Hand-over after the visit to the camera rental house

They need a two-shelf equipment cart for film crews that packs flat for the van. Their fixed carts fill the load space, and their folding ones wobble under a monitor.

**Use**
- 150 kg in all: 100 kg on the lower shelf, 50 kg on the upper. No permanent set, even from jolts that add a third to the load.
- Each shelf takes a 500 × 400 mm camera case.
- The upper shelf is 800 to 1,050 mm above the floor. A 200 N push at the handles, brakes on and fully loaded, may sway it 15 mm at most.
- Rims at least 50 mm high keep things on both shelves. On one long side of the upper shelf, a camera or keyboard must slide on and off without being lifted over the rim.
- Both long sides of both shelves need mounting points for arms: 3/8"-16 threads, each with holes for 3 mm anti-twist pins 15 mm apart, and 1/4"-20 threads. Cables and straps must pass through the sides.
- It steers, brakes, passes an 800 mm door and rolls over 5 mm taped cables at a walk. Crews also lift it, empty, up steps by its handles.
- Studios, car parks, light rain.

**Packing**
- One person sets it up and packs it without tools. No release needs more than 30 N from a finger.
- Packed, the body slides into a rack slot of 1,000 × 650 × 200 mm. Smaller items may ride in the kit bag.
- Under 20 kg complete.

**Business**
- 500 a year. A premium product: they pay for stiffness and long life, but they do compare prices.
- The maker is a small sheet-metal and machining firm. There is money for one small mould and none for press tools, and assembly is by hand.

**Design reasoning**

**What the flat slot and the shelf height demand**

The hard pair is a shelf at least 800 mm up and a pack under 200 mm thick. The loads are 980 N on the lower shelf, 490 N on the upper, a third more in a jolt, and 200 N at the handles with the brakes on.

I make the cart from two trays that close rim to rim as a case. Each is 790 × 550 mm with 73 mm walls, so the shut trays are 146 mm high. Left on, the casters would add 175 mm below, so they must come off. The posts must fold inside.

**Posts that pass each other**

Loose plug-in posts would pack flat, but they are four more things to lose. I hinge them in the bottom tray and fold them lengthwise. If opposite posts stood in line, each could be only about 347 mm long from its pivot, half the 694 mm between pivots. That puts the upper shelf near 520 mm.

So the right pair stands 232 mm from the centre line and the left pair 187 mm. The folded 32 mm tubes pass with 13 mm between them. Each post can then reach 735 mm from its pivot, which puts the upper mat 914 mm above the floor.

**Walls as beams**

A flat 2.5 mm sheet under 980 N would sag about 85 mm over 694 mm (5WL³/384EI). Folded walls cure this without a separate frame. Each long wall of the lower tray takes 490 × 694 / 8 = 42.5 N·m. At the strap slot, its weakest section, that gives about 36 MPa, against a yield of 193 MPa for 5052-H32. The corners are screwed through tabs, because welding would distort thin walls.

**Holding a post upright**

Each post is 6063-T6 tube with a 1.5 mm wall, held between two 5052 cheeks on a milled 6061 block. It turns on an 8 mm sleeve and stops against the block. Two sprung buttons enter holes in the cheeks 30 mm above the pivot.

The pairs fold toward each other, so a push drives one pair onto its stops and the other onto its buttons. If the stopped pair takes all 200 N, each post sees 100 N × 686 mm = 69 N·m at the top of its block. The tube is turned to 31.7 mm there, which gives 73 MPa, well inside the alloy's yield.

Pinching both buttons 4.7 mm frees the post. The spring then pushes with about 13 N. Folded, the buttons snap into notches in the cheeks and keep the post down.

**A top tray that drops on and stays on**

Play of 0.15 mm at the buttons' 30 mm radius becomes 3.7 mm at the post's tip. Each socket's mouth is therefore 40.4 mm wide and catches a tip 4.3 mm off centre. Above it, a 31.9 mm bore guides the post with 0.2 mm of play over 39 mm. The floor is clamped between the socket's flange and a backing plate, which spreads the bending.

An index plunger pins each socket to its post, so the cart can be lifted by its handles. A plain spring plunger would need four hands at once. These stay out after a quarter turn, which leaves both hands for the tray.

**The side that opens**

A lift-out front wall would get lost. I hinge it on three butt hinges, with a pull-knob plunger at each end, and it swings outward until it hangs. Closed, it gives the same rim as the other walls. It carries two of the eight accessory plates, which are milled 6061 and stand through windows in the long walls.

**Casters that slide off**

Screwed stems would need a spanner. Instead each caster is bolted to a shoe that slides into a milled T-slot under its post. Weight passes through the shoe's top face, and a sprung latch pin resists only sliding. The slot's lips are unequal, so the shoe goes in one way only. The thumb lever needs about 11 N at the end of its stroke.

The wheels are 127 mm. Over a 5 mm edge a wheel needs a level push of 0.42 of its load; a 100 mm wheel needs 0.48. Two casters swivel and brake, and two are rigid. On level ground with a jolt, each carries 169 / 4 × 4/3 = 56 kg, and an 80 kg caster would do. But if one wheel hangs free, two diagonal ones carry it all, which in a jolt is 169 / 2 × 4/3 = 113 kg each. So all four are rated for 125 kg.

**Making 500 a year**

- Trays, panel, cheeks, backing plates and levers are laser cut, and all but the flat backing plates are folded. Inside radii equal the sheet's thickness, and the trays' corners have reliefs. Trays, panel and levers are powder coated; the rest are anodised.
- Blocks, receivers, shoes and accessory plates are milled from 6061, with slots and corners that standard cutters reach.
- Sockets, plugs, buttons, sleeves and latch pins are turned. Posts are sawn, turned at both ends and drilled.
- The one mould makes the handle in glass-filled nylon. All four handles are the same, so it fills 2,000 times a year.
- Mats are cut with a steel-rule die.
- Casters, hinges, plungers, dowels and screws are bought.

**Order of assembly**

1. Screw the lower tray's corners, then fit its accessory plates and handle.
2. Load each foot plug with its spring and buttons, slide it into its post until the buttons snap out, and press in the top plug.
3. Put block, dowels, cheeks and post together, push the pivot sleeve through, and fit the screws.
4. Screw receivers and brackets to the tray; add levers, casters and the mat.
5. Press the studs into the top tray; add backing plates, corner screws, accessory plates, handles, sockets, hinges, panel, plungers and mat.
6. Set the top tray on the posts and screw in the index plungers.

**Check against the brief**

- **150 kg without set:** to be tested at rest. **With the jolt: missed.** I expect local yielding at the outer receiver nuts. A 200 N push at full load does the same and may leave about 0.1 mm of lean. A stiff plate must go under those nuts, sized for both loads and then tested. How the floor and the end wall share each load has to be worked out first: that gives the pull on each nut, and from it the plate's outline and thickness and the longer screws.
- **Sway up to 15 mm:** to be tested; estimated 11 mm.
- **Shelf height:** met, 914 mm, between 800 and 1,050.
- **500 × 400 mm case:** met. The tighter upper shelf has 586 mm between backing plates and 526 mm between screw tips.
- **50 mm rims:** met, 65 mm above the mats.
- **Sliding a camera on:** met for height. The hinge screws at the front edge go in from above, and their heads end 1.6 mm below the top of the 5 mm mat. Put in from below, their tips would stand 4.5 mm above a 3 mm one. With the panel down that edge has no wall above it. By the flat-sheet sum, a bare floor would sag 85 / 2 = 43 mm under 50 kg. How far the hanging panel stiffens it through the hinges has to be worked out, jolt included. If that isn't enough, the floor needs a rib under this edge before it is load tested.
- **Mounting points, cables and straps:** met, with two plates on each long side at both levels. Each plate has two 3/8"-16 threads, with 3.1 mm pin holes 15 mm apart, and three 1/4"-20 threads. Beside them are 32 mm cable holes and a 132 mm strap slot.
- **800 mm door:** met, 674 mm with both brake pedals turned outward.
- **Steering and brakes:** met by the two swivel casters. **5 mm cables:** to be tested. A wheel on a cable can leave two others with 113 kg each in a jolt, too much for 80 kg casters but within the 125 kg of these.
- **Lifting by the handles:** met. The lower half weighs about 130 N, and two 6 mm pins alone would see about 2 MPa. With handles on one end only, a second person would have to grip the tray at the other. So the top tray has one more there, in the middle, where fingers keep clear of the knobs that lock the shut case. It makes the pack 790 + 2 × 50 = 890 mm long.
- **No tools, one person:** met. Knobs, buttons and levers free every part by hand, and the top tray weighs about 187 − 130 = 57 N. **30 N:** met for buttons and levers; the bought plungers are to be tested.
- **Packed size:** met, 890 × 566 × 177 mm in a slot of 1,000 × 650 × 200 mm, with the casters in the kit bag and handles on both ends. Receivers, levers and socket flanges add 31 mm to the trays.
- **Under 20 kg:** estimated 19.1 kg without the plates under the nuts. That allows 1.2 kg for each swivel caster and 0.9 kg for each rigid one. To be added up again with the plates, and weighed.
- **Light rain:** to be tested. The aluminium is coated. Screws, nuts, dowels, studs and plungers are stainless steel, since blackened ones would need oil.
- **Long life:** not shown. Wear at the buttons, notches and T-slots needs a test of repeated folding.
- **Price:** not costed. The many machined pieces are where the money goes. They have to be priced at 500 a year, and the buyer asked what the cart may cost, before release.

The model that follows doesn't have the plates under the receiver nuts yet. It can't be released until they are in it.

design.py (build123d, millimetres) builds the pieces and their assembly, and ends with product, the parts list, where each made piece names the folder of its shop programs. Part 1 of 2:

FILE: design.py
"""Folding two-shelf camera cart with slide-on casters and a drop panel."""
from math import asin, degrees, hypot, sqrt

from build123d import *


# Trays
LENGTH, WIDTH, HEIGHT, WALL = 790, 550, 980, 73
DECK, SHELF = 175, HEIGHT - WALL  # undersides of the two trays
T, BEND_R = 2.5, 2.5  # all sheet pieces
EDGE = T + BEND_R
END, SIDE, FLOOR = LENGTH / 2, WIDTH / 2, DECK + T
TAB, TAB_GAP, RELIEF = 28, 0.2, 10  # corner tabs wrap round the end walls; their screws draw the bending gap shut
TAB_X, TAB_Y, TAB_Z = END + TAB_GAP, SIDE - 15, (19, 52)
CABLE_D, CABLE_X, CABLE_Z = 32, 315, 48
STRAP_L, STRAP_W, STRAP_HEAD, STRAP_NECK = 132, 14, (54, 16.5), 43
PORT, PORT_Z, SPARE_Y, SPARE_Z = (46, 42, 8), 36, 108, (17, 36)
M4, M5, M6 = 4.5, 5.5, 6.6  # clearance holes
MAT, MAT_NOTCH = (770, 502, 5), (56, 72)  # thick enough to stand higher than the hinge screws' heads

# Accessory plates: 3/8"-16 UNC with anti-twist holes 15 apart for 3 mm pins, and 1/4"-20 UNC
PLATE_X, PLATE_Z, PLATE_SCREWS, WINDOW = 210, 38, 120, (100, 28)
PLATE_T, PLATE_EAR, PLATE_BOSS, RECESS_D, RECESS = 8, 3, 3, 20, 0.5
UNC_38, UNC_14, MOUNT_PITCH, TWIST_D, TWIST_R = 9.525, 6.35, 15, 3.1, 7.5

# Handles
GRIP_L, GRIP_H, GRIP_W, GRIP_BAR, GRIP_LEG = 175, 50, 24, 10, 18
FOOT_L, FOOT_H, POCKET_Z = 230, 16, 17.5
GRIP_WALL, DRAFT = 3, 1.5
GRIP_SCREWS, BOSS_D, NUT_FLATS, NUT_RIB = 162, 12, 10, (12, 1.8, 3)  # M6 through each foot, into a lock nut in the leg's recess
GRIP_Y, UPPER_GRIP_Z, LOWER_GRIP_Z = 130, 31, 17

# Drop panel, hinges and plungers
HINGE_X, HINGE_L, LEAF_W, LEAF_T, KNUCKLE_R, HINGE_GAP = (-300, 0, 300), 64, 21, 1.2, 2.7, 3.3
HINGE_HOLES = [(-22.5, 13.5), (0, 15.5), (22.5, 13.5)]
HINGE_Y, HINGE_Z = -SIDE + T + LEAF_T - KNUCKLE_R, T + LEAF_T - KNUCKLE_R
PANEL_TAB_X, PANEL_TAB_Z, LATCH_Z = END + 1, 35, 51  # the panel's tabs swing clear of the end walls
PLUNGER_SEAT, PLUNGER_PIN, PLUNGER_PULL, KEEPER_D = 9, 6, 5.5, 7

# Posts of drawn tube. The left pair stands further in, so that the folded posts pass each other.
# The pairs fold toward each other: a push is shared by the stops of one pair and the buttons of the other.
POST_X, RIGHT_Y, LEFT_Y, POST_D, POST_WALL = 347, 232, 187, 32, 1.5
PIVOT_Z, LOCK_R = 212, 30
POST_L, TAIL, CAP, PIVOT_D = 735, 16, 3, 8  # from the pivot
SPIGOT_D, SPIGOT_L, SPIGOT_PLAY = 31.7, (75, 45), 0.2  # both ends are turned to size, for bracket and socket
CATCH_Z, FOOT_PLUG_L, TOP_PLUG_L, KNURL_L = POST_L - 17, 56, 12, 6
POST_BORE = POST_D - 2 * POST_WALL
PLUG_SEAT, PLUG_GRIP = 29.4, 0.08  # the head is bored to size, and the top plug's band is so much larger
SLEEVE_D, SLEEVE_TAP, PLUG_HOLE = PIVOT_D - 0.05, 14, PIVOT_D + 0.5

# Lock buttons, two to a post, in reamed holes
LOCK_D, BUTTON_TIP, DOME_R = 10, 20.5, 5.5
BUTTON_D, BUTTON_BORE, BUTTON_FLANGE, FLANGE_PLAY = LOCK_D - 0.1, 13, 2.5, 0.2
RELEASE, PRESS = 4.7, 6.2  # strokes that clear the cheek and the tube's bore
BUTTON_SEAT = sqrt(POST_BORE**2 - (BUTTON_BORE - FLANGE_PLAY) ** 2) / 2 - BUTTON_FLANGE
BUTTON_SPRING, SPRING_BORE = (9.4, 0.8, 2 * BUTTON_SEAT), 10  # outside, wire, fitted length
POINT = 0.6  # slope of a 118 degree drill point
BUTTON_STOP = BUTTON_SEAT - PRESS + POINT * FLANGE_PLAY / 2  # the step in the plug on which a pressed button lands

# Sockets. The floor is clamped between a socket's flange and a backing plate.
FLANGE_D, FLANGE_T, SOCKET_PCD = 66, 6, 54
SOCKET_D, SOCKET_BORE, SOCKET_MOUTH, SOCKET_CAP = 43, SPIGOT_D + SPIGOT_PLAY, (40.4, 7), 3
SOCKET_DEPTH, SOCKET_CATCH = PIVOT_Z + POST_L - SHELF, PIVOT_Z + CATCH_Z - SHELF
BACKING_X, BACKING_Y, BACKING_STEP = (-54, 41), 34, (-13, -19)  # the step clears a hinge
STUD_D, STUDS = 4, [(-46, 26), (-46, -11)]  # clinched flush into the floor
CATCH_M, CATCH_THREAD, CATCH_SEAT, CATCH_SPOT = 10, 4, 20.1, 16  # an index plunger, M10 x 1, locks each socket to its post
CATCH_H, CATCH_REST, CATCH_PULL, CATCH_D = 12, 5, 5.5, PLUNGER_PIN + 0.5

# Post brackets, about the pivot; x points to the end wall
GAP, BACK, BASE = SPIGOT_D + SPIGOT_PLAY, END - T - POST_X, FLOOR - PIVOT_Z
CHEEK_TOP, CHEEK_R, CHEEK_STEP, BLOCK_TOP, BLOCK_FRONT = 59, 26, (-32, -15, 33), 40, -20
SWING_R = hypot(TAIL, POST_D / 2) + 1
CHEEK_SCREWS, WALL_SCREWS = [(26, 31), (31, -11)], (20, -21)
DOWEL_D, DOWEL_L, DOWELS = 4, 40, [(24, 15), (24, -27)]  # they set pivot and lock holes true to the stop
DISH_D, STOW_W = 15.5, LOCK_D + 0.4  # dish for a fingertip, and the notch that locks a folded post
FOLD = 90 + degrees(asin((-BASE - SPIGOT_D / 2 - MAT[2]) / (POST_X + MAT[0] / 2)))  # the tip lies on the mat
EAR_Y, EAR_Z, EAR_END = 30, 52, 37  # hole for the case plunger, from the post's centre line
RIM, CASE_PLAY = DECK + WALL - PIVOT_Z, 1  # above the rim the brackets stand back from the wall, so that the case shuts
CASE_Z = WALL - (EAR_Z - RIM)  # the top tray, turned over, locks to the ears
CASE_PLUNGERS = [(x, s * (y - EAR_Y)) for x, y in ((END, RIGHT_Y), (-END, LEFT_Y)) for s in (-1, 1)]

# Caster mounts, about the post's centre line; the caster slides in along +y
RECEIVER_X, RECEIVER_Y, RECEIVER_H, ROOF = (-34, 48), (-43, 35), 18, 6
NECK, TEE, TEE_H = 36, (-21, 25), 5  # a milled T-slot; its lips are unequal, so that a shoe goes in one way only
SHOE_PLAY, TAPER_L, TAPER, RAMP, BEVEL = 0.15, 12, 2, 5.5, 1.5  # the shoe's nose finds the slot and lifts the latch
BLOCK_SCREWS, FLOOR_SCREW, STOP_SCREW = [(-11, 0), (11, 0)], (0, -26), (0, 28)
SHOULDER_D, SHOULDER_L, SHOULDER_TIP = 7, 3, 10  # DIN 923, M5 x 3
LEVER_PIVOT, LEVER_SWING = (39, -34), 9.5
LEVER_GUIDE = (LEVER_PIVOT[0], 10)  # a second screw, in a slot, holds the lever up and stops it both ways
LEVER_Z = DECK - RECEIVER_H - SHOULDER_L
LATCH_PIN, PIN_D, PIN_L, LATCH_WAY, NOSE_R = (16.5, 14), 7, 7, 20, 6
TENON_D, TENON_HOLE, RIVET_D, RIVET_H = 4, 4.1, 6, 1.6  # the pin stands on a shoulder and is riveted under the lever
SPRING_SLOT, LEVER_SPRING = (PIN_D + 0.6, 7.2), (6, 0.7, 22)
SLOT_L = PIN_D / 2 + LEVER_SPRING[2] - sqrt(SPRING_SLOT[0] ** 2 - LEVER_SPRING[0] ** 2) / 2
THUMB, THUMB_WAY, THUMB_L, THUMB_H = (50, 28), 45, 30, 14
BOLT_D, PIP_D, PIP_Y = 10, 4, -11  # M10 for the bolt-hole casters, locating pip of the rigid fork

# Casters
WHEEL_D, TYRE_W, RIM_D, AXLE_D, TRAIL = 127, 36, 76, 8, 29
FORK_W, FORK_T, HOOD_Z, CASTER_Z = 50, 3, 142, DECK - RECEIVER_H
KINGPIN_R, KINGPIN_Z, SEAT_R = 10, HOOD_Z - FORK_T - 1, 14
AXLE_Z, PEDAL_PIN, TOGGLE_PIN, PEDAL_SWING = WHEEL_D / 2, (60, 131), (38, 132), 18

UP = (Align.CENTER, Align.CENTER, Align.MIN)
DOWN = (Align.CENTER, Align.CENTER, Align.MAX)
CUT = Mode.SUBTRACT

# Each corner: x, y, turn, and the side of its own y that faces the middle of the cart
CORNERS = [(POST_X, -RIGHT_Y, 0, 1), (POST_X, RIGHT_Y, 0, -1), (-POST_X, LEFT_Y, 180, 1), (-POST_X, -LEFT_Y, 180, -1)]
corners = [Pos(x, y) * Rot(Z=turn) for x, y, turn, _ in CORNERS]
inward = [c * Rot(Z=90 - 90 * hand) for c, (*_, hand) in zip(corners, CORNERS)]


def mirrored(half):
    """An outline that is symmetric about its y axis, from its right half."""
    return half + [(-x, y) for x, y in reversed(half)]


def near(shape, *points):
    """The vertices of a sketch that lie nearest to the points."""
    return [shape.vertices().sort_by_distance(p)[0] for p in points]


def facing(x, y, z, way):
    """A place whose z axis points the given way."""
    return Location(Plane((x, y, z), z_dir=way))


def bend(centre, start, end, length):
    """A right-angle bend about centre, from one direction to the other."""
    with BuildPart() as part:
        with BuildSketch(Plane(centre, start, Vector(start).cross(Vector(end)))):
            Circle(EDGE)
            Circle(BEND_R, mode=CUT)
            Rectangle(EDGE, EDGE, align=Align.MIN, mode=Mode.INTERSECT)
        extrude(amount=length / 2, both=True)
    return part.part


def turned(outline):
    """A solid of revolution about z, from (radius, z) points."""
    with BuildPart() as part:
        with BuildSketch(Plane.XZ):
            Polygon(*outline, align=None)
        revolve(axis=Axis.Z)
    return part.part


def long_wall(half, tab_x, tab_from, tab_holes, tab_hole_d, holes=()):
    """The front wall, with its cut-outs and the two tabs that wrap round the end walls."""
    reach, mid = tab_x - BEND_R, (tab_from + WALL) / 2
    with BuildPart() as wall:
        with BuildSketch(Plane.XZ.offset(SIDE - T)):
            Polygon(*mirrored(half + [(reach, tab_from), (reach, WALL)]), align=None)
            with Locations((0, CABLE_Z)):
                with GridLocations(2 * CABLE_X, 0, 2, 1):
                    Circle(CABLE_D / 2, mode=CUT)
                add(strap_slot(), mode=CUT)
            with Locations((-PLATE_X, PLATE_Z), (PLATE_X, PLATE_Z)):
                SlotOverall(*WINDOW, mode=CUT)
                with GridLocations(PLATE_SCREWS, 0, 2, 1):
                    Circle(M5 / 2, mode=CUT)
            for hole in holes:
                with Locations(hole):
                    Circle(M4 / 2, mode=CUT)
        extrude(amount=T)
        for s in (1, -1):
            add(bend((s * reach, EDGE - SIDE, mid), (0, -1, 0), (s, 0, 0), WALL - tab_from))
            with BuildSketch(Plane.YZ.offset(s * (tab_x + T / 2))) as tab:
                with Locations((EDGE - SIDE, tab_from)):
                    Rectangle(TAB - EDGE, WALL - tab_from, align=Align.MIN)
                fillet(tab.vertices().group_by(Axis.X)[-1], 2)
                with Locations([(-TAB_Y, z) for z in tab_holes]):
                    Circle(tab_hole_d / 2, mode=CUT)
            extrude(amount=T / 2, both=True)
    return wall.part


def strap_slot():
    x, y = STRAP_HEAD
    with BuildSketch() as slot:
        with BuildLine():
            Polyline((0, STRAP_W / 2), (STRAP_NECK, STRAP_W / 2), (x, y))
            ThreePointArc((x, y), (STRAP_L / 2, 0), (x, -y))
            Polyline((x, -y), (STRAP_NECK, -STRAP_W / 2), (0, -STRAP_W / 2))
            mirror(about=Plane.YZ)
        make_face()
        fillet(slot.vertices().filter_by(lambda v: abs(v.X) > 1), 2)
    return slot.sketch


def fixed_wall():
    half = TAB_X - BEND_R - RELIEF + EDGE
    with BuildPart() as wall:
        add(long_wall([(half, EDGE)], TAB_X, RELIEF, TAB_Z, M5))
        add(bend((0, EDGE - SIDE, EDGE), (0, 0, -1), (0, -1, 0), 2 * half))
    return wall.part


def end_wall(holes, open_front=False):
    """The right end wall; holes are (y, z, diameter)."""
    back, root = SIDE - EDGE, SIDE - RELIEF
    front, foot = (-HINGE_Y - HINGE_GAP,) * 2 if open_front else (back, root)
    with BuildPart() as wall:
        with BuildSketch(Plane.YZ.offset(END - T)) as outline:
            Polygon((-foot, EDGE), (root, EDGE), (back, RELIEF), (back, WALL), (-front, WALL), (-front, RELIEF), align=None)
            if open_front:
                fillet(near(outline, (-front, WALL)), 3)
            with Locations((0, PORT_Z)):
                RectangleRounded(*PORT, mode=CUT)
            for y, z, d in holes:
                with Locations((y, z)):
                    Circle(d / 2, mode=CUT)
        extrude(amount=T)
        add(bend((END - EDGE, (root - foot) / 2, EDGE), (0, 0, -1), (1, 0, 0), root + foot))
    return wall.part


FLOOR_CORNER = [(END - EDGE, SIDE - RELIEF), (TAB_X - BEND_R - RELIEF + EDGE, SIDE - EDGE)]


def make_bottom_tray():
    with BuildPart() as tray:
        with BuildSketch():
            Polygon(*mirrored([(x, -y) for x, y in reversed(FLOOR_CORNER)] + FLOOR_CORNER), align=None)
            with Locations(corners), Locations(*BLOCK_SCREWS, FLOOR_SCREW, STOP_SCREW):
                Circle(M5 / 2, mode=CUT)
        extrude(amount=T)
        for turn, post_y in ((0, RIGHT_Y), (180, LEFT_Y)):
            holes = [(TAB_Y, z, M5) for z in TAB_Z] + [(post_y, PIVOT_Z - DECK + z, M5) for z in WALL_SCREWS]
            holes += [(SPARE_Y, z, M6) for z in SPARE_Z] + ([] if turn else [(GRIP_SCREWS / 2, LOWER_GRIP_Z, M6)])
            add([end_wall([(s * y, z, d) for y, z, d in holes for s in (1, -1)]), fixed_wall()], rotation=(0, 0, turn))
    return tray.part


GRIP_HOLES = [s * GRIP_Y + k * GRIP_SCREWS / 2 for s in (-1, 1) for k in (-1, 1)]


def make_top_tray():
    with BuildPart() as tray:
        with BuildSketch():
            Polygon(*mirrored([(END - EDGE, HINGE_Y + HINGE_GAP)] + FLOOR_CORNER), align=None)
            with Locations(corners):
                Circle(SOCKET_D / 2 + 0.25, mode=CUT)
                with PolarLocations(SOCKET_PCD / 2, 4):
                    Circle(M4 / 2, mode=CUT)
                with Locations(STUDS):
                    Circle(STUD_D / 2, mode=CUT)
            with Locations([(x, HINGE_Y) for x in HINGE_X]), Locations(HINGE_HOLES):
                Circle(M4 / 2, mode=CUT)
        extrude(amount=T)
        add(fixed_wall(), rotation=(0, 0, 180))
        both = [(TAB_Y, z, M5) for z in TAB_Z] + [(-TAB_Y, LATCH_Z, KEEPER_D)]
        right, left = (both + [(y, CASE_Z, PLUNGER_SEAT) for x, y in CASE_PLUNGERS if x * s > 0] for s in (1, -1))
        add(end_wall(right + [(y, UPPER_GRIP_Z, M6) for y in GRIP_HOLES], True))
        mirror(end_wall(left + [(s * GRIP_SCREWS / 2, UPPER_GRIP_Z, M6) for s in (1, -1)], True), Plane.YZ)
    return tray.part


def make_drop_panel():
    low, half = HINGE_Z + HINGE_GAP, PANEL_TAB_X - BEND_R
    outline = [(half - RELIEF, low), (half, low + RELIEF)]
    holes = [(x + dx, HINGE_Z + dz) for x in HINGE_X for dx, dz in HINGE_HOLES]
    return long_wall(outline, PANEL_TAB_X, PANEL_TAB_Z, [LATCH_Z], PLUNGER_SEAT, holes)


def make_mat():
    depth, width = MAT_NOTCH
    with BuildPart() as mat:
        with BuildSketch() as outline:
            Rectangle(*MAT[:2])
            with Locations(corners), Locations((-depth, 0)):
                Rectangle(3 * depth, width, align=(Align.MIN, Align.CENTER), mode=CUT)
            fillet(outline.vertices(), 3)
        extrude(amount=MAT[2])
    return mat.part


BIG_MOUNTS, SMALL_MOUNTS = [(k * MOUNT_PITCH, 0) for k in (-2, 2)], [(k * MOUNT_PITCH, 0) for k in (-1, 0, 1)]
RECESSES = [(k * MOUNT_PITCH, 0) for k in (-2, 0, 2)]
TWIST_HOLES = [(x + dx * TWIST_R, dy * TWIST_R) for x, _ in RECESSES for dx, dy in ((1, 0), (0, 1), (-1, 0), (0, -1))]
PLATE_BODY, PLATE_FLANGE = (WINDOW[0] - 0.6, WINDOW[1] - 0.6), (PLATE_SCREWS + 18, WINDOW[1] - 0.6)


def make_accessory_plate():
    """z = 0 lies on the inside of the wall; the boss stands through the window."""
    with BuildPart() as plate:
        with BuildSketch(Plane.XY.offset(PLATE_BOSS)):
            SlotOverall(*PLATE_BODY)
        extrude(amount=-PLATE_T)
        with BuildSketch():
            SlotOverall(*PLATE_FLANGE)
        extrude(amount=-PLATE_EAR)
        with GridLocations(PLATE_SCREWS, 0, 2, 1):
            Hole(M5 / 2)
        with Locations((0, 0, PLATE_BOSS)):
            with Locations(RECESSES):
                Hole(RECESS_D / 2, RECESS)
            for places, d in ((BIG_MOUNTS, UNC_38), (SMALL_MOUNTS, UNC_14)):
                with Locations([(*p, -RECESS * (p in RECESSES)) for p in places]):
                    CounterSinkHole(d / 2, d / 2 + 0.3, counter_sink_angle=90)
            with Locations(TWIST_HOLES):
                Hole(TWIST_D / 2)
    return plate.part


def handle_hull():
    """The handle's outside, before the arch and the pockets; z points away from the wall."""
    leg, toe = GRIP_L / 2, FOOT_L / 2
    with BuildPart() as hull:
        with BuildSketch(Plane.XZ):
            with BuildLine():
                Polyline((0, GRIP_H), (leg, GRIP_H), (leg + 1, FOOT_H))
                ThreePointArc((leg + 1, FOOT_H), (toe - 10, FOOT_H - 3), (toe - 0.3, 7))
                Polyline((toe - 0.3, 7), (toe, 0), (0, 0))
                mirror(about=Plane.YZ)
            make_face()
        extrude(amount=GRIP_W, both=True)
        with BuildSketch():
            Rectangle(2 * FOOT_L, GRIP_W)
        extrude(amount=GRIP_H, taper=1, mode=Mode.INTERSECT)
        fillet(hull.edges().filter_by(Axis.Y).filter_by_position(Axis.Z, 1, GRIP_H), 3)
        fillet(hull.edges().filter_by(lambda e: e.center().Z > 1 and abs(e.center().Y) > 1), 1.5)
    return hull.part


def handle_pocket():
    """The recess in the outside of a leg, drawn on outward. Two ribs keep its nut from turning."""
    back, high = GRIP_L / 2 - GRIP_LEG + GRIP_WALL, GRIP_H - GRIP_WALL - 0.5
    length, thick, height = NUT_RIB
    with BuildPart() as pocket:
        with BuildSketch(Plane.YZ.offset(back)):
            with Locations((0, (POCKET_Z + high) / 2)):
                RectangleRounded(GRIP_W - 2 * GRIP_WALL - 1.5, high - POCKET_Z, 2)
        extrude(amount=FOOT_L / 3, taper=-1)
        with BuildSketch(Plane.YZ.offset(back)), Locations((0, POCKET_Z)):
            with GridLocations(NUT_FLATS + thick, 0, 2, 1):
                Rectangle(thick, 2 * height)
        extrude(amount=length, taper=1, mode=CUT)
    return pocket.part


def foot_core():  # a foot is cored out under its leg and round the boss of its screw
    start, boss, toe = GRIP_L / 2 - GRIP_LEG + GRIP_WALL, GRIP_SCREWS / 2, FOOT_L / 2 - 2.5
    with BuildPart() as core:
        with BuildSketch(), Locations(((start + toe) / 2, 0)):
            RectangleRounded(toe - start, GRIP_W - 2 * GRIP_WALL + 1, 1.5)
        extrude(amount=FOOT_H, taper=DRAFT)
        with BuildSketch(Plane.XZ):
            Polygon((start, 0), (toe, 0), (toe, 6), (toe - 8, FOOT_H - 5.8), (GRIP_L / 2 - 4, FOOT_H - 2), (start, FOOT_H - 2), align=None)
        extrude(amount=GRIP_W, both=True, mode=Mode.INTERSECT)
        with BuildSketch(Plane((boss, 0, FOOT_H), (1, 0, 0), (0, 0, -1))):
            Rectangle(FOOT_L, GRIP_WALL - 1)
        extrude(amount=FOOT_H, taper=1, mode=CUT)
        with Locations((boss, 0)):
            Cone(BOSS_D / 2, BOSS_D / 2 + 0.2, FOOT_H, align=UP, mode=CUT)
            Cone(M6 / 2 + 0.2, M6 / 2, POCKET_Z, align=UP)
    return core.part


def make_handle():
    inner = GRIP_L / 2 - GRIP_LEG
    with BuildPart() as handle:
        add(handle_hull())
        with BuildSketch(Plane.XZ) as arch:
            Polygon(*mirrored([(inner, 0), (inner - 1, GRIP_H - GRIP_BAR)]), align=None)
            fillet(arch.vertices().group_by(Axis.Y)[-1], 2)
        extrude(amount=GRIP_W, both=True, mode=CUT)
        fillet(handle.edges().filter_by(lambda e: abs(e.center().X) < inner and 1 < e.center().Z < GRIP_H - GRIP_BAR + 1 and abs(e.center().Y) > 1), 1.5)
        with BuildSketch(Plane.XY.offset(GRIP_H - GRIP_BAR - 2)):  # the bar is a channel
            RectangleRounded(2 * inner - 3, GRIP_W - 2 * GRIP_WALL - 1.5, 2)
        extrude(amount=GRIP_BAR + 2 - GRIP_WALL, taper=DRAFT, mode=CUT)
        for turn in (0, 180):
            add([handle_pocket(), foot_core()], rotation=(0, 0, turn), mode=CUT)
    return handle.part


def cross_hole(z, d, start=-POST_D):
    """A hole along y through a post, from start toward +y."""
    with BuildPart() as hole:
        with BuildSketch(Plane.XZ.offset(-start)), Locations((0, z)):
            Circle(d / 2)
        extrude(amount=start - POST_D)
    return hole.part


HEAD_BORE = [(PLUG_SEAT / 2, 0), (PLUG_SEAT / 2, KNURL_L + 1), (POST_BORE / 2, KNURL_L + 1.5)]  # radius, distance from the end


def make_post():
    (low, high), (foot, head), bore = (CAP - TAIL, POST_L - CAP), SPIGOT_L, POST_BORE / 2
    with BuildPart() as post:
        add(turned([(bore, low), *[(r, low + z) for r, z in spigot(foot)], *[(r, high - z) for r, z in spigot(head)[::-1] + HEAD_BORE]]))
        add([cross_hole(0, PIVOT_D), cross_hole(LOCK_R, LOCK_D), cross_hole(CATCH_Z, CATCH_D, 0)], mode=CUT)
    return post.part


def spigot(length):
    """A turned end of the tube, as (radius, distance from the end) points."""
    return [(SPIGOT_D / 2, 0), (SPIGOT_D / 2, length), (POST_D / 2, length + 0.5)]

def plug_outline(length, knurled):
    """Head on z = 0. The shank slides into the tube; a knurled band under the head is pressed in."""
    head, band, r = SPIGOT_D / 2, (PLUG_SEAT + PLUG_GRIP) / 2, POST_BORE / 2 - 0.1
    neck = [(band, CAP), (band, CAP + KNURL_L), (r, CAP + KNURL_L + 0.5)] if knurled else [(r, CAP)]
    return [(0, 0), (head - 1.5, 0), (head, 1.5), (head, CAP), *neck, (r, length - 1), (r - 1, length), (0, length)]


def button_bore(z, side):
    """The drilled bore in which a button's flange slides; it ends in the drill's cone."""
    r = BUTTON_BORE / 2
    return facing(0, 0, z, (0, side, 0)) * turned([(0, BUTTON_STOP - POINT * r), (r, BUTTON_STOP), (r, POST_D), (0, POST_D)])

def make_foot_plug():
    """It is pushed in and turned until its buttons snap out; the pivot sleeve then keeps it."""
    with BuildPart() as plug:
        add(turned(plug_outline(FOOT_PLUG_L, False)))
        add([cross_hole(TAIL, PLUG_HOLE), cross_hole(TAIL + LOCK_R, SPRING_BORE), *(button_bore(TAIL + LOCK_R, s) for s in (1, -1))], mode=CUT)
    return plug.part


def make_top_plug():
    return turned(plug_outline(TOP_PLUG_L, True))


BUTTON_L, DOME_H = BUTTON_TIP - BUTTON_SEAT, DOME_R - sqrt(DOME_R**2 - BUTTON_D**2 / 4)


def make_button():
    flange, r = (BUTTON_BORE - FLANGE_PLAY) / 2, BUTTON_D / 2
    with BuildPart() as button:
        with BuildSketch(Plane.XZ):
            with BuildLine():
                Polyline((0, BUTTON_L), (0, 0), (flange, 0), (flange, BUTTON_FLANGE), (r, BUTTON_FLANGE), (r, BUTTON_L - DOME_H))
                RadiusArc((0, BUTTON_L), (r, BUTTON_L - DOME_H), DOME_R)
            make_face()
        revolve(axis=Axis.Z)
    return button.part


def make_spring(outer, wire, length):
    return turned([(outer / 2 - wire, 0), (outer / 2, 0), (outer / 2, length), (outer / 2 - wire, length)])


SLEEVE_L = GAP + 2 * T


def make_pivot_sleeve():  # it passes through the post and both cheeks, and is tapped M5 at both ends
    r = SLEEVE_D / 2
    half = [(2.1, SLEEVE_TAP), (2.5, SLEEVE_TAP), (2.5, 0), (r - 0.2, 0), (r, 0.2)]
    return turned(half + [(x, SLEEVE_L - z) for x, z in reversed(half)])


SOCKET_TOP = SOCKET_DEPTH + SOCKET_CAP
SOCKET_OUTSIDE = [(SOCKET_D / 2 - 1, SOCKET_TOP), (SOCKET_D / 2, SOCKET_TOP - 1), (SOCKET_D / 2, 0), (FLANGE_D / 2, 0),
                  (FLANGE_D / 2, 1 - FLANGE_T), (FLANGE_D / 2 - 1, -FLANGE_T)]
SOCKET_INSIDE = [(SOCKET_MOUTH[0] / 2, -FLANGE_T), (SOCKET_BORE / 2, SOCKET_MOUTH[1] - FLANGE_T), (SOCKET_BORE / 2, SOCKET_DEPTH)]


def make_socket():
    """z = 0 lies under the tray. The bell mouth finds the post."""
    with BuildPart() as socket:
        add(turned([(0, SOCKET_TOP), *SOCKET_OUTSIDE, *SOCKET_INSIDE, (0, SOCKET_DEPTH)]))
        with PolarLocations(SOCKET_PCD / 2, 4):
            Hole(4 / 2)  # M4
        with Locations(facing(0, CATCH_SEAT, SOCKET_CATCH, (0, 1, 0))):
            Cylinder(CATCH_SPOT / 2, T, align=UP, mode=CUT)
            Hole(CATCH_M / 2, 2 * CATCH_THREAD)  # M10 x 1
    return socket.part


def make_backing_plate():
    (front, back), (x, y) = BACKING_X, BACKING_STEP
    with BuildPart() as plate:
        with BuildSketch() as outline:
            Polygon((front, y), (x, y), (x, -BACKING_Y), (back, -BACKING_Y), (back, BACKING_Y), (front, BACKING_Y), align=None)
            fillet(outline.vertices(), 6)
            Circle(SOCKET_D / 2 + 0.25, mode=CUT)
            with PolarLocations(SOCKET_PCD / 2, 4):
                Circle(M4 / 2, mode=CUT)
            with Locations(STUDS):
                Circle(M4 / 2, mode=CUT)
        extrude(amount=T)
    return plate.part


def block_outline():
    """The post stands against the upright; its tail swings in the hollow."""
    with BuildSketch() as outline:
        Polygon((BLOCK_FRONT, BASE), (BACK - 3, BASE), (BACK, BASE + 3), (BACK, 2 * RIM - BLOCK_TOP), (BACK - 2 * CASE_PLAY, BLOCK_TOP),
                (SPIGOT_D / 2, BLOCK_TOP), (SPIGOT_D / 2, 0), (0, 0), (0, -SWING_R), (BLOCK_FRONT, -SWING_R), align=None)
        Circle(SWING_R, mode=CUT)
        fillet(near(outline, (SPIGOT_D / 2, BLOCK_TOP), (SPIGOT_D / 2, TAIL), (BLOCK_FRONT, -SWING_R)), 1.5)
    return outline.sketch


WALL_TAP = 12  # depth of the threads for the wall screws


def make_bracket_block():
    with BuildPart() as block:
        with BuildSketch(Plane.XZ):
            add(block_outline())
            with Locations(CHEEK_SCREWS):
                Circle(5 / 2, mode=CUT)  # M5
            with Locations(DOWELS):
                Circle(DOWEL_D / 2, mode=CUT)
        extrude(amount=GAP / 2, both=True)
        with Locations([Plane((BACK, 0, z), z_dir=(1, 0, 0)) for z in WALL_SCREWS]):
            Hole(5 / 2, WALL_TAP)
        with Locations([(x, y, BASE) for x, y in BLOCK_SCREWS]):
            Cylinder(5 / 2, -BASE, align=UP, mode=CUT)
    return block.part


def make_cheek(hand, ear):
    """The outer cheek turns into the bracket's back, the inner one into its ear; hand is the inward side."""
    side = hand if ear else -hand
    y, back = side * (GAP + T) / 2, BACK - CASE_PLAY
    nose, low, high = CHEEK_STEP
    stow, r = Vector(0, LOCK_R).rotate(Axis.Z, FOLD), STOW_W / 2
    notch = [(nose, stow.Y + r), (stow.X + r, stow.Y + r), (stow.X + r, stow.Y - r), (nose, stow.Y - r)]
    rear, flange = back - EDGE, BLOCK_TOP + 0.5
    root, tip = y + hand * (T / 2 + BEND_R), hand * (EAR_END if ear else GAP / 2 - 0.5)
    with BuildPart() as cheek:
        with BuildSketch(Plane.XZ.offset(-y)) as outline:
            Polygon((BLOCK_FRONT, BASE), (rear, BASE), (rear, CHEEK_TOP), (BLOCK_FRONT, CHEEK_TOP), (BLOCK_FRONT, high),
                    (nose, high), *notch, (nose, low), (BLOCK_FRONT, low), align=None)
            fillet(near(outline, (BLOCK_FRONT, CHEEK_TOP)), CHEEK_R - 1)
            fillet(near(outline, (nose, high), (nose, low)), 8)
            fillet(near(outline, *notch[1:3]), LOCK_D / 2)
            fillet(near(outline, notch[0], notch[3]), 0.5)
            for places, d in (([(0, 0)], PIVOT_D), ([(0, LOCK_R)], LOCK_D), (CHEEK_SCREWS, M5), (DOWELS, DOWEL_D)):
                with Locations(places):
                    Circle(d / 2, mode=CUT)
        extrude(amount=T / 2, both=True)
        with Locations(facing(0, y + side * T / 2, LOCK_R, (0, side, 0))):
            CounterSinkHole(LOCK_D / 2, DISH_D / 2, counter_sink_angle=118)
        add(bend((rear, root, (flange + CHEEK_TOP) / 2), (0, -hand, 0), (1, 0, 0), CHEEK_TOP - flange))
        with BuildSketch(Plane.YZ.offset(back - T)) as tab:
            with Locations(((root + tip) / 2, (flange + CHEEK_TOP) / 2)):
                Rectangle(abs(tip - root), CHEEK_TOP - flange)
            if ear:
                chamfer(near(tab, (tip, flange)), 5)
                fillet(near(tab, (tip, CHEEK_TOP)), 2)
                with Locations((hand * EAR_Y, EAR_Z)):
                    Circle(KEEPER_D / 2, mode=CUT)
        extrude(amount=T)
    return cheek.part


def receiver_section():
    (left, right), (a, b), neck, lip = RECEIVER_X, TEE, NECK / 2, -ROOF - TEE_H
    slot = [(neck, -RECEIVER_H), (neck, lip), (b, lip), (b, -ROOF), (a, -ROOF), (a, lip), (-neck, lip), (-neck, -RECEIVER_H)]
    return [(left + 2, -RECEIVER_H), (left, 2 - RECEIVER_H), (left, 0), (right, 0), (right, -RECEIVER_H), *slot]


def shoe_outline(sides, ramp):
    """The shoe's head or neck, between the sides of the slot; ramp is the taper on the latch's side."""
    left, right, (tail, nose) = sides[0] + SHOE_PLAY, sides[1] - SHOE_PLAY, RECEIVER_Y
    with BuildSketch() as outline:
        Polygon((left, tail), (right, tail), (right, nose - TAPER_L), (right - ramp, nose), (left + TAPER, nose), (left, nose - TAPER_L), align=None)
        fillet(outline.vertices(), 1)
    return outline.sketch


def latch_slot(length, width):
    """A slot along the way of the latch pin."""
    with BuildSketch() as slot:
        with Locations(Pos(LATCH_PIN) * Rot(Z=LATCH_WAY) * Pos(length / 2, 0)):
            SlotCenterToCenter(length, width)
    return slot.sketch


LEVER_TAP, SINK_D = 10, 11.4


def make_receiver():
    """z = 0 lies under the tray."""
    with BuildPart() as receiver:
        with BuildSketch(Plane.XZ.offset(-RECEIVER_Y[0])):
            Polygon(*receiver_section(), align=None)
        extrude(amount=RECEIVER_Y[1] - RECEIVER_Y[0], dir=(0, 1, 0))
        with BuildSketch(Plane.XY.offset(-RECEIVER_H)):
            add(latch_slot(SLOT_L, SPRING_SLOT[0]))
        extrude(amount=SPRING_SLOT[1], mode=CUT)
        with Locations((0, 0, -RECEIVER_H)), Locations(LEVER_PIVOT, LEVER_GUIDE):
            Cylinder(5 / 2, LEVER_TAP, align=UP, mode=CUT)  # M5
        with Locations([Pos(x, y, -ROOF) * Rot(X=180) for x, y in (*BLOCK_SCREWS, FLOOR_SCREW)]):
            CounterSinkHole(M5 / 2, SINK_D / 2, counter_sink_angle=90)
        with Locations(STOP_SCREW):
            Hole(M5 / 2)
    return receiver.part


NOTCH_W, SEAT_W, SEAT_DEPTH, SEAT_Y = SPRING_SLOT[0], 9, 6, STOP_SCREW[1] + 0.2
HEAD_H = TEE_H - SHOE_PLAY
NECK_H = RECEIVER_H - ROOF - HEAD_H


def make_caster_shoe():
    with BuildPart() as shoe:
        with BuildSketch(Plane.XY.offset(-ROOF)):
            add(shoe_outline(TEE, TAPER))
        extrude(amount=-HEAD_H)
        with BuildSketch(Plane.YZ), Locations((RECEIVER_Y[1], -ROOF)):
            RegularPolygon(BEVEL, 4)
        extrude(amount=NECK, both=True, mode=CUT)
        with BuildSketch(Plane.XY.offset(-RECEIVER_H)):
            add(shoe_outline((-NECK / 2, NECK / 2), RAMP))
            add(latch_slot(10, NOTCH_W), mode=CUT)
        extrude(amount=NECK_H)
        with BuildSketch(Plane.XY.offset(-ROOF)), Locations((0, SEAT_Y + SEAT_W / 2)):  # seat for the stop screw's head
            SlotCenterToCenter(SEAT_W, SEAT_W, rotation=90)
        extrude(amount=-SEAT_DEPTH, mode=CUT)
        Hole(BOLT_D / 2)
        with Locations((0, PIP_Y)):
            Hole(PIP_D / 2 + 0.1)
    return shoe.part


def make_release_lever():
    along, out = Vector(1, 0).rotate(Axis.Z, THUMB_WAY), Vector(0, -1).rotate(Axis.Z, THUMB_WAY)
    root, tip = Vector(THUMB), Vector(THUMB) + along * THUMB_L
    (x, y), front = LATCH_PIN, RECEIVER_Y[0]
    nose = [(x - NOSE_R, y + 4.5), (x - NOSE_R, y - 4.5)]
    free = [tip - out * 12, root - out * 12 - along * 4, (27, 4), (27, front), (THUMB[0], front)]
    pivot, shut = Vector(LEVER_PIVOT), Vector(LEVER_GUIDE)
    pulled = pivot + (shut - pivot).rotate(Axis.Z, LEVER_SWING)
    with BuildPart() as lever:
        with BuildSketch() as outline:
            Polygon(tip, *free[:2], *nose, *free[2:], root, align=None)
            fillet(near(outline, *free), 4)
            fillet(near(outline, *nose), NOSE_R)
            with Locations(LEVER_PIVOT):
                Circle(SHOULDER_D / 2 + 0.15, mode=CUT)
            with Locations((shut + pulled) / 2):
                SlotOverall((pulled - shut).length + SHOULDER_D + 0.05, SHOULDER_D + 0.5, LEVER_SWING / 2, mode=CUT)
            with Locations(LATCH_PIN):
                Circle(TENON_HOLE / 2, mode=CUT)
        extrude(amount=T)
        add(bend((root + tip) / 2 + (0, 0, EDGE), (0, 0, -1), out, THUMB_L))
        with BuildSketch(Plane(root + out * BEND_R, along, out)) as thumb:
            Polygon((0, EDGE), (THUMB_L, EDGE), (THUMB_L, THUMB_H), (THUMB_L / 2, THUMB_H), (0, EDGE + 1), align=None)
            fillet(thumb.vertices().group_by(Axis.Y)[-1], 2)
        extrude(amount=T)
    return lever.part


def latch_pin_outline(tail):
    """z = 0 lies under the lever; tail is the end that stands out there."""
    r, top = PIN_D / 2, T + PIN_L
    return [(0, tail[0][1]), *tail, (TENON_D / 2, T), (r, T), (r, top), (0, top)]


def make_latch_pin():
    return turned(latch_pin_outline([(RIVET_D / 2, -RIVET_H), (RIVET_D / 2, 0), (TENON_D / 2, 0)]))


# Bought units
def make_hinge_leaf(fixed):
    pitch = HINGE_L / 5
    with BuildPart() as leaf:
        with BuildSketch(Plane.XY.offset(KNUCKLE_R)):
            with Locations((0, HINGE_GAP)):
                Rectangle(HINGE_L, LEAF_W - HINGE_GAP, align=(Align.CENTER, Align.MIN))
            with GridLocations(2 * pitch, 0, 2 + fixed, 1):
                Rectangle(pitch - 0.2, HINGE_GAP, align=(Align.CENTER, Align.MIN))
            with Locations(HINGE_HOLES):
                Circle(M4 / 2, mode=CUT)
        extrude(amount=-LEAF_T)
        with GridLocations(2 * pitch, 0, 2 + fixed, 1):
            Cylinder(KNUCKLE_R, pitch - 0.2, rotation=(0, 90, 0))
        Cylinder(KNUCKLE_R - LEAF_T - 0.05 * fixed, HINGE_L, rotation=(0, 90, 0), mode=Mode.ADD if fixed else CUT)
    return leaf.part


def make_plunger_body():
    """z = 0 is the sheet's outer face; the knurled shank is clinched in flush."""
    r, bore = (PLUNGER_SEAT + 0.09) / 2, PLUNGER_PIN / 2 + 0.05
    return turned([(bore, 0.1 - T), (r, 0.1 - T), (r, 0), (8.5, 0), (8.5, 8), (7.5, 9), (7.5, 12), (bore, 12)])


def make_plunger_knob():
    r = PLUNGER_PIN / 2
    return turned([(0, -7), (r - 1, -7), (r, -6), (r, 12), (8, 12), (8, 17), (10.5, 18), (10.5, 21), (9.5, 22), (0, 22)])


def make_catch_body():  # z = 0 is its seat on the socket
    with BuildPart() as body:
        add(hexagon(12, 4))
        Cylinder(CATCH_M / 2, CATCH_THREAD, align=DOWN)
        Cylinder(5.5, CATCH_H, align=UP)
        Hole(PLUNGER_PIN / 2 + 0.05)
        with Locations((0, 0, CATCH_H)):
            Box(2.2, 12, CATCH_REST + 0.2, align=DOWN, mode=CUT)
    return body.part


def make_catch_knob():
    """Pulled and given a quarter turn, its key rests on the body's end and holds the pin back."""
    r, tip, top = PLUNGER_PIN / 2, -2 * CATCH_THREAD, CATCH_H + 12
    with BuildPart() as knob:
        add(turned([(0, tip), (r - 0.5, tip), (r, tip + 0.5), (r, CATCH_H), (6, CATCH_H), (6, top - 6), (9, top - 4), (9, top - 1), (8, top), (0, top)]))
        with Locations((0, 0, CATCH_H)):
            Box(2, 10.5, CATCH_REST, align=DOWN)
    return knob.part


def make_swivel_head():
    """The upper race with its hollow kingpin, through which the caster is bolted on."""
    bore = BOLT_D / 2 + 0.25
    return turned([(bore, KINGPIN_Z), (KINGPIN_R, KINGPIN_Z), (KINGPIN_R, HOOD_Z + 4), (27, HOOD_Z + 4), (27, HOOD_Z + 6),
                   (23, HOOD_Z + 9), (SEAT_R, HOOD_Z + 9), (SEAT_R, CASTER_Z), (bore, CASTER_Z)])


def make_swivel_fork():
    r, hood = FORK_W / 2, PEDAL_PIN[0] + 6
    with BuildPart() as fork:
        with BuildSketch(Plane.XZ) as side:
            Polygon((-r, HOOD_Z), (-r, 132), (-12, 112), (TRAIL - 9, AXLE_Z - 12), (TRAIL + 12, AXLE_Z - 12), (TRAIL + 12, 122),
                    (hood, 124), (hood, HOOD_Z - 3), (hood - 10, HOOD_Z), align=None)
            fillet(side.vertices().group_by(Axis.Y)[0], 11)
            fillet(near(side, (TRAIL + 12, 122), (hood, 124), (hood, HOOD_Z - 3)), 5)
            for place, d in (((TRAIL, AXLE_Z), AXLE_D + 0.2), (PEDAL_PIN, 5), (TOGGLE_PIN, 5)):
                with Locations(place):
                    Circle(d / 2, mode=CUT)
        extrude(amount=r, both=True)
        for wall, mode in ((0, Mode.INTERSECT), (FORK_T, CUT)):
            with BuildSketch(), Locations((hood / 2, 0)):
                SlotCenterToCenter(hood, FORK_W - 2 * wall)
            extrude(amount=HOOD_Z - wall, mode=mode)
        with Locations((hood, 0, HOOD_Z)):
            Box(26, FORK_W - 2 * FORK_T, 10, mode=CUT)
        add(turned([(0, HOOD_Z - 1), (28, HOOD_Z - 1), (28, HOOD_Z + 2), (26, HOOD_Z + 4), (0, HOOD_Z + 4)]))
        with Locations((0, 0, HOOD_Z)):
            Hole(KINGPIN_R + 0.05)
    return fork.part


def make_brake_pedal():  # about its pin; the heel presses on the tread, held by the caster's own toggle
    w = FORK_W - 2 * FORK_T - 0.4
    with BuildPart() as pedal:
        with BuildSketch(Plane.XZ) as side:
            Polygon((-5, -4), (6, -10), (10, -10), (19, -4), (33, -10), (45, -1), (43, 2), (33, -5), (22, 1), (19, 5), (-5, 8), align=None)
            fillet(near(side, (-5, -4), (-5, 8), (33, -10), (33, -5)), 4)
            with Locations((8, -10)):
                Circle(3)
            with Locations([(x, 7.4 - x / 8) for x in (4, 8, 12)]):
                Circle(0.8, mode=CUT)
            Circle(2.6, mode=CUT)
        extrude(amount=w / 2, both=True)
    return pedal.part


def make_brake_pin():
    w = FORK_W / 2
    half = [(2.5, w), (4.2, w), (3.6, w + 1.2), (2, w + 2), (0, w + 2.2)]
    return turned([(r, -z) for r, z in reversed(half)] + half)


def make_rigid_fork():
    r, top = FORK_W / 2, CASTER_Z - 6
    with BuildPart() as fork:
        with BuildSketch(Plane.YZ) as section:
            Rectangle(FORK_W, top, align=(Align.CENTER, Align.MIN))
            fillet(section.vertices().group_by(Axis.Y)[-1], 2 * FORK_T)
            RectangleRounded(FORK_W - 2 * FORK_T, 2 * (top - FORK_T), FORK_T, mode=CUT)
        extrude(amount=r, both=True)
        with BuildSketch(Plane.XZ) as side:
            Polygon(*mirrored([(19, AXLE_Z - 12), (r, 112), (21, top)]), align=None)
            fillet(side.vertices().group_by(Axis.Y)[0], 17)
            with Locations((0, AXLE_Z)):
                Circle(AXLE_D / 2 + 0.1, mode=CUT)
        extrude(amount=r, both=True, mode=Mode.INTERSECT)
        with Locations((0, 0, top)):
            Cylinder(SEAT_R, CASTER_Z - top, align=UP)
        with Locations((0, PIP_Y, CASTER_Z)):
            Cylinder(PIP_D / 2, 3, align=UP)
        with Locations((0, 0, CASTER_Z)):
            Hole(BOLT_D / 2 + 0.25)
    return fork.part


def make_tyre():
    with BuildPart() as tyre:
        with BuildSketch(Plane.XZ) as section:
            with Locations((RIM_D / 2, 0)):
                Rectangle((WHEEL_D - RIM_D) / 2, TYRE_W, align=(Align.MIN, Align.CENTER))
            fillet(section.vertices().group_by(Axis.X)[-1], 15)
        revolve(axis=Axis.Z)
    return tyre.part


def make_wheel_centre():  # it runs on ball bearings, on a spacer tube that the axle bolt clamps in the fork
    r, w, hub = RIM_D / 2, TYRE_W / 2, FORK_W / 2 - FORK_T - 0.2
    half = [(r, w), (r - 2, w + 0.5), (r - 6, w - 2), (r - 9, 7), (17, 7), (14, w), (7, w), (7, hub), (AXLE_D / 2 + 0.05, hub)]
    with BuildPart() as centre:
        add(turned([(x, -z) for x, z in reversed(half)] + half))
        with PolarLocations(23.5, 5):
            Cylinder(2.5, 17)
    return centre.part


# Standard parts
def make_screw(head, d, length):
    """head is the outline above the shank, as (radius, z) points; it has a hexagon socket."""
    with BuildPart() as screw:
        add(turned([(0, -length), (d / 2 - 0.5, -length), (d / 2, 0.5 - length), *head, (0, head[-1][1])]))
        with BuildSketch(Plane.XY.offset(head[-1][1])):
            RegularPolygon(0.3 * d, 6, major_radius=False)
        extrude(amount=-0.35 * d, mode=CUT)
    return screw.part


def make_button_screw(d, length):
    r, h = {4: 3.8, 5: 4.75, 6: 5.25}[d], 0.55 * d
    return make_screw([(d / 2, 0), (r, 0), (r, 0.15 * h), (0.9 * r, 0.4 * h), (0.68 * r, 0.78 * h), (0.42 * r, h)], d, length)


def make_shoulder_screw():
    r, tip = SHOULDER_D / 2, -SHOULDER_TIP
    with BuildPart() as screw:
        add(turned([(0, tip), (2.5, tip), (2.5, -SHOULDER_L), (r, -SHOULDER_L), (r, 0), (5.5, 0), (5.5, 2.7), (0, 2.7)]))
        with Locations((0, 0, 2.7)):
            Box(1.2, 12, 1.3, align=DOWN, mode=CUT)
    return screw.part


def make_rod(d, length, bevel):
    r = d / 2
    return turned([(0, 0), (r - bevel, 0), (r, bevel), (r, length - 0.4), (r - 0.4, length), (0, length)])


def hexagon(flats, height):
    with BuildPart() as part:
        with BuildSketch():
            RegularPolygon(flats / 2, 6, major_radius=False)
        extrude(amount=height)
    return part.part


def make_lock_nut(d):
    flats, body, height = {4: (7, 3.2, 5), 5: (8, 4.7, 6.2), 6: (10, 5.2, 7), 8: (13, 6.8, 9.2)}[d]
    with BuildPart() as nut:
        add(hexagon(flats, body))
        Cylinder(0.45 * flats, height, align=UP)
        Hole(d / 2)
    return nut.part


def make_bolt(d, length):
    with BuildPart() as bolt:
        add(hexagon(*{8: (13, 5.3), 10: (16, 6.4)}[d]))
        Cylinder(d / 2, length, align=DOWN)
    return bolt.part


if __name__ == "__main__":
    X, Y, Z = Vector(1, 0, 0), Vector(0, 1, 0), Vector(0, 0, 1)
    flip = Rot(X=180)

    m4, m5 = make_button_screw(4, 10), make_button_screw(5, 12)
    nut4, nut5, nut6, nut8 = (make_lock_nut(d) for d in (4, 5, 6, 8))
    handle_screw, axle, swivel_bolt, fork_bolt = make_button_screw(6, 30), make_bolt(8, 60), make_bolt(BOLT_D, 30), make_bolt(BOLT_D, 20)
    sunk = make_screw([(2.5, -3.1), (5.6, 0)], 5, 16)
    cap_screw = make_screw([(2.5, 0), (4.25, 0), (4.25, 5)], 5, 16)
    shoulder, socket_screw = make_shoulder_screw(), make_button_screw(4, 12)
    dowel, stud = make_rod(DOWEL_D, DOWEL_L, 0.4), make_rod(STUD_D, 12, 0.05)
    backing, latch_pin, catch_body, catch_knob = make_backing_plate(), make_latch_pin(), make_catch_body(), make_catch_knob()

    plate, handle, mat, socket = make_accessory_plate(), make_handle(), make_mat(), make_socket()
    post, foot_plug, top_plug, button = make_post(), make_foot_plug(), make_top_plug(), make_button()
    block, sleeve, receiver, shoe, lever = make_bracket_block(), make_pivot_sleeve(), make_receiver(), make_caster_shoe(), make_release_lever()
    back_a, back_b, ear_a, ear_b = (make_cheek(hand, ear) for ear in (False, True) for hand in (1, -1))
    button_spring, lever_spring = make_spring(*BUTTON_SPRING), make_spring(*LEVER_SPRING)
    leaf, flap, plunger, knob = make_hinge_leaf(True), make_hinge_leaf(False), make_plunger_body(), make_plunger_knob()
    head, swivel, pedal, brake_pin, rigid = make_swivel_head(), make_swivel_fork(), make_brake_pedal(), make_brake_pin(), make_rigid_fork()
    tyre, centre = make_tyre(), make_wheel_centre()

    # Places. Screws' z axes point out of the work; the last two plates are the drop panel's.
    plates = [Location(Plane((x, s * (SIDE - T), z + PLATE_Z), X, Y * s)) for z, s in ((DECK, -1), (DECK, 1), (SHELF, 1), (SHELF, -1)) for x in (-PLATE_X, PLATE_X)]
    plate_screws = [p * Pos(k * PLATE_SCREWS / 2, 0, T) for p in plates for k in (-1, 1)]
    tab_screws = [facing(k * (TAB_X + T), s * TAB_Y, z + dz, X * k) for z, s in ((DECK, -1), (DECK, 1), (SHELF, 1)) for k in (-1, 1) for dz in TAB_Z]
    handles = [Location(Plane((END, y, z), Y, X)) for y, z in ((0, DECK + LOWER_GRIP_Z), (-GRIP_Y, SHELF + UPPER_GRIP_Z), (GRIP_Y, SHELF + UPPER_GRIP_Z))]
    handles.append(Location(Plane((-END, 0, SHELF + UPPER_GRIP_Z), Y, -X)))  # for a second person
    feet = [h * Rot(Z=turn) * Pos(GRIP_SCREWS / 2, 0) * flip for h in handles for turn in (0, 180)]
    leaves = [Pos(x, HINGE_Y, SHELF + HINGE_Z) for x in HINGE_X]
    flaps = [p * Location(Plane((0, 0, 0), -X, Y)) for p in leaves]
    hinge_screws = [p * Pos(x, y, KNUCKLE_R) for p in leaves for x, y in HINGE_HOLES]  # from above, so that a camera slides over their heads
    hinge_screws += [p * Pos(x, y, -HINGE_Z) * flip for p in flaps for x, y in HINGE_HOLES]
    plungers = [facing(k * (PANEL_TAB_X + T), -TAB_Y, SHELF + LATCH_Z, X * k) for k in (1, -1)]
    plungers += [facing(x, y, SHELF + CASE_Z, X * x) for x, y in CASE_PLUNGERS]
    pivots, posts = ([c * Pos(Z=PIVOT_Z) for c in frames] for frames in (corners, inward))
    buttons = [p * facing(0, s * BUTTON_SEAT, LOCK_R, Y * s) for p in posts for s in (1, -1)]
    button_springs = [p * facing(0, -BUTTON_SEAT, LOCK_R, Y) for p in posts]
    catches = [p * facing(0, CATCH_SEAT, CATCH_Z, Y) for p in posts]
    dowels = [p * facing(x, -DOWEL_L / 2, z, Y) for p in pivots for x, z in DOWELS]
    studs = [c * Pos(*p, SHELF) for c in corners for p in STUDS]
    pivot_screws = [p * facing(0, s * (GAP / 2 + T), 0, Y * s) for p in pivots for s in (-1, 1)]
    cheek_screws = [p * facing(x, s * (GAP / 2 + T), z, Y * s) for p in pivots for s in (-1, 1) for x, z in CHEEK_SCREWS]
    wall_screws = [p * facing(BACK + T, 0, z, X) for p in pivots for z in WALL_SCREWS]
    socket_screws = [c * Rot(Z=a) * Pos(SOCKET_PCD / 2, 0, SHELF + 2 * T) for c in corners for a in range(0, 360, 90)]  # their tips show under the flange
    latch_way = Vector(1, 0).rotate(Axis.Z, LATCH_WAY)
    lever_springs = [c * Pos(latch_way * PIN_D / 2) * facing(*LATCH_PIN, CASTER_Z + LEVER_SPRING[0] / 2, latch_way) for c in corners]
    wheels = [c * facing(trail, 0, AXLE_Z, Y * s) for c, trail, s in zip(corners, (TRAIL, TRAIL, 0, 0), (1, -1, 1, 1))]
    pedals = [c * Pos(PEDAL_PIN[0], 0, PEDAL_PIN[1]) for c in corners[:2]]

    assembly = Compound(children=[
        Pos(Z=DECK) * make_bottom_tray(),  # Bottom tray-1
        Pos(Z=SHELF) * make_top_tray(),  # Top tray-1
        Pos(Z=SHELF) * make_drop_panel(),  # Drop panel-1
        *[Pos(Z=z + T) * mat for z in (DECK, SHELF)],  # Mat
        *[p * plate for p in plates],  # Accessory plate
        *[p * m5 for p in plate_screws],  # Plate screw
        *[p * Pos(Z=-T - PLATE_EAR) * flip * nut5 for p in plate_screws],  # Plate nut
        *[p * m5 for p in tab_screws],  # Corner screw
        *[p * Pos(Z=-2 * T - TAB_GAP) * flip * nut5 for p in tab_screws],  # Corner nut
        *[p * handle for p in handles],  # Handle
        *[p * Pos(Z=T) * handle_screw for p in feet],  # Handle screw
        *[p * Pos(Z=-POCKET_Z) * flip * nut6 for p in feet],  # Handle nut
        *[p * leaf for p in leaves],  # Hinge leaf
        *[p * flap for p in flaps],  # Hinge flap
        *[p * m4 for p in hinge_screws],  # Hinge screw
        *[p * Pos(Z=-T - LEAF_T) * flip * nut4 for p in hinge_screws],  # Hinge nut
        *[p * plunger for p in plungers],  # Plunger body
        *[p * knob for p in plungers],  # Plunger knob
        *[c * Pos(Z=SHELF) * socket for c in inward],  # Socket
        *[p * socket_screw for p in socket_screws],  # Socket screw
        *[c * Pos(Z=SHELF + T) * backing for c in corners],  # Backing plate
        *[p * stud for p in studs],  # Backing stud
        *[p * Pos(Z=2 * T) * nut4 for p in studs],  # Backing nut
        *[p * catch_body for p in catches],  # Catch body
        *[p * catch_knob for p in catches],  # Catch knob
        *[p * post for p in posts],  # Post
        *[p * Pos(Z=-TAIL) * foot_plug for p in posts],  # Foot plug
        *[p * Pos(Z=POST_L) * Rot(Y=180) * top_plug for p in posts],  # Top plug
        *[p * button for p in buttons],  # Button
        *[p * button_spring for p in button_springs],  # Button spring
        *[p * block for p in pivots],  # Bracket block
        *[p * back_a for p in pivots[0::2]],  # Outer cheek A
        *[p * back_b for p in pivots[1::2]],  # Outer cheek B
        *[p * ear_a for p in pivots[0::2]],  # Inner cheek A
        *[p * ear_b for p in pivots[1::2]],  # Inner cheek B
        *[p * facing(0, -SLEEVE_L / 2, 0, Y) * sleeve for p in pivots],  # Pivot sleeve
        *[p * dowel for p in dowels],  # Cheek dowel
        *[p * m5 for p in pivot_screws],  # Pivot screw
        *[p * m5 for p in cheek_screws],  # Cheek screw
        *[p * m5 for p in wall_screws],  # Wall screw
        *[c * Pos(Z=DECK) * receiver for c in corners],  # Receiver
        *[c * Pos(*p, DECK - ROOF + 0.1) * flip * sunk for c in corners for p in (*BLOCK_SCREWS, FLOOR_SCREW)],  # Receiver screw
        *[c * Pos(*STOP_SCREW, DECK - ROOF) * flip * cap_screw for c in corners],  # Stop screw
        *[c * Pos(*p, FLOOR) * nut5 for c in corners for p in (FLOOR_SCREW, STOP_SCREW)],  # Receiver nut
        *[c * Pos(Z=LEVER_Z) * lever for c in corners],  # Release lever
        *[c * Pos(*LATCH_PIN, LEVER_Z) * latch_pin for c in corners],  # Latch pin
        *[c * Pos(*p, LEVER_Z) * flip * shoulder for c in corners for p in (LEVER_PIVOT, LEVER_GUIDE)],  # Lever screw
        *[p * lever_spring for p in lever_springs],  # Lever spring
        *[c * Pos(Z=DECK) * shoe for c in corners],  # Caster shoe
        *[c * head for c in corners[:2]],  # Swivel head
        *[c * swivel for c in corners[:2]],  # Swivel fork
        *[p * pedal for p in pedals],  # Brake pedal
        *[c * facing(x, 0, z, Y) * brake_pin for c in corners[:2] for x, z in (PEDAL_PIN, TOGGLE_PIN)],  # Brake pin
        *[c * Pos(Z=KINGPIN_Z) * flip * swivel_bolt for c in corners[:2]],  # Swivel bolt
        *[c * rigid for c in corners[2:]],  # Rigid fork
        *[c * Pos(Z=CASTER_Z - 6 - FORK_T) * flip * fork_bolt for c in corners[2:]],  # Fork bolt
        *[p * tyre for p in wheels],  # Tyre
        *[p * centre for p in wheels],  # Wheel centre
        *[p * Pos(Z=FORK_W / 2) * axle for p in wheels],  # Axle bolt
        *[p * Pos(Z=-FORK_W / 2) * flip * nut8 for p in wheels],  # Axle nut
    ])

    def names(piece, *numbers):
        return [f"{piece}-{n}" for n in numbers]

    def run(piece, first, last):
        return names(piece, *range(first, last + 1))

    def spot(place, *point):
        return list((place * Pos(*point)).position)

    def way(place, *direction):
        return [round(c, 6) for c in (place * Pos(*direction)).position - place.position]

    def made(folder, material, finish, **more):
        return {"folder": folder, "material": material, "finish": finish, **more}

    def unit(name, material, finish, grams, **more):
        return {"bought": name, "material": material, "finish": finish, "grams": grams, **more}

    def put(copies, place, *direction, travel=25, **more):
        return {"put": copies, "from": way(place, *direction), "travel": travel, **more}
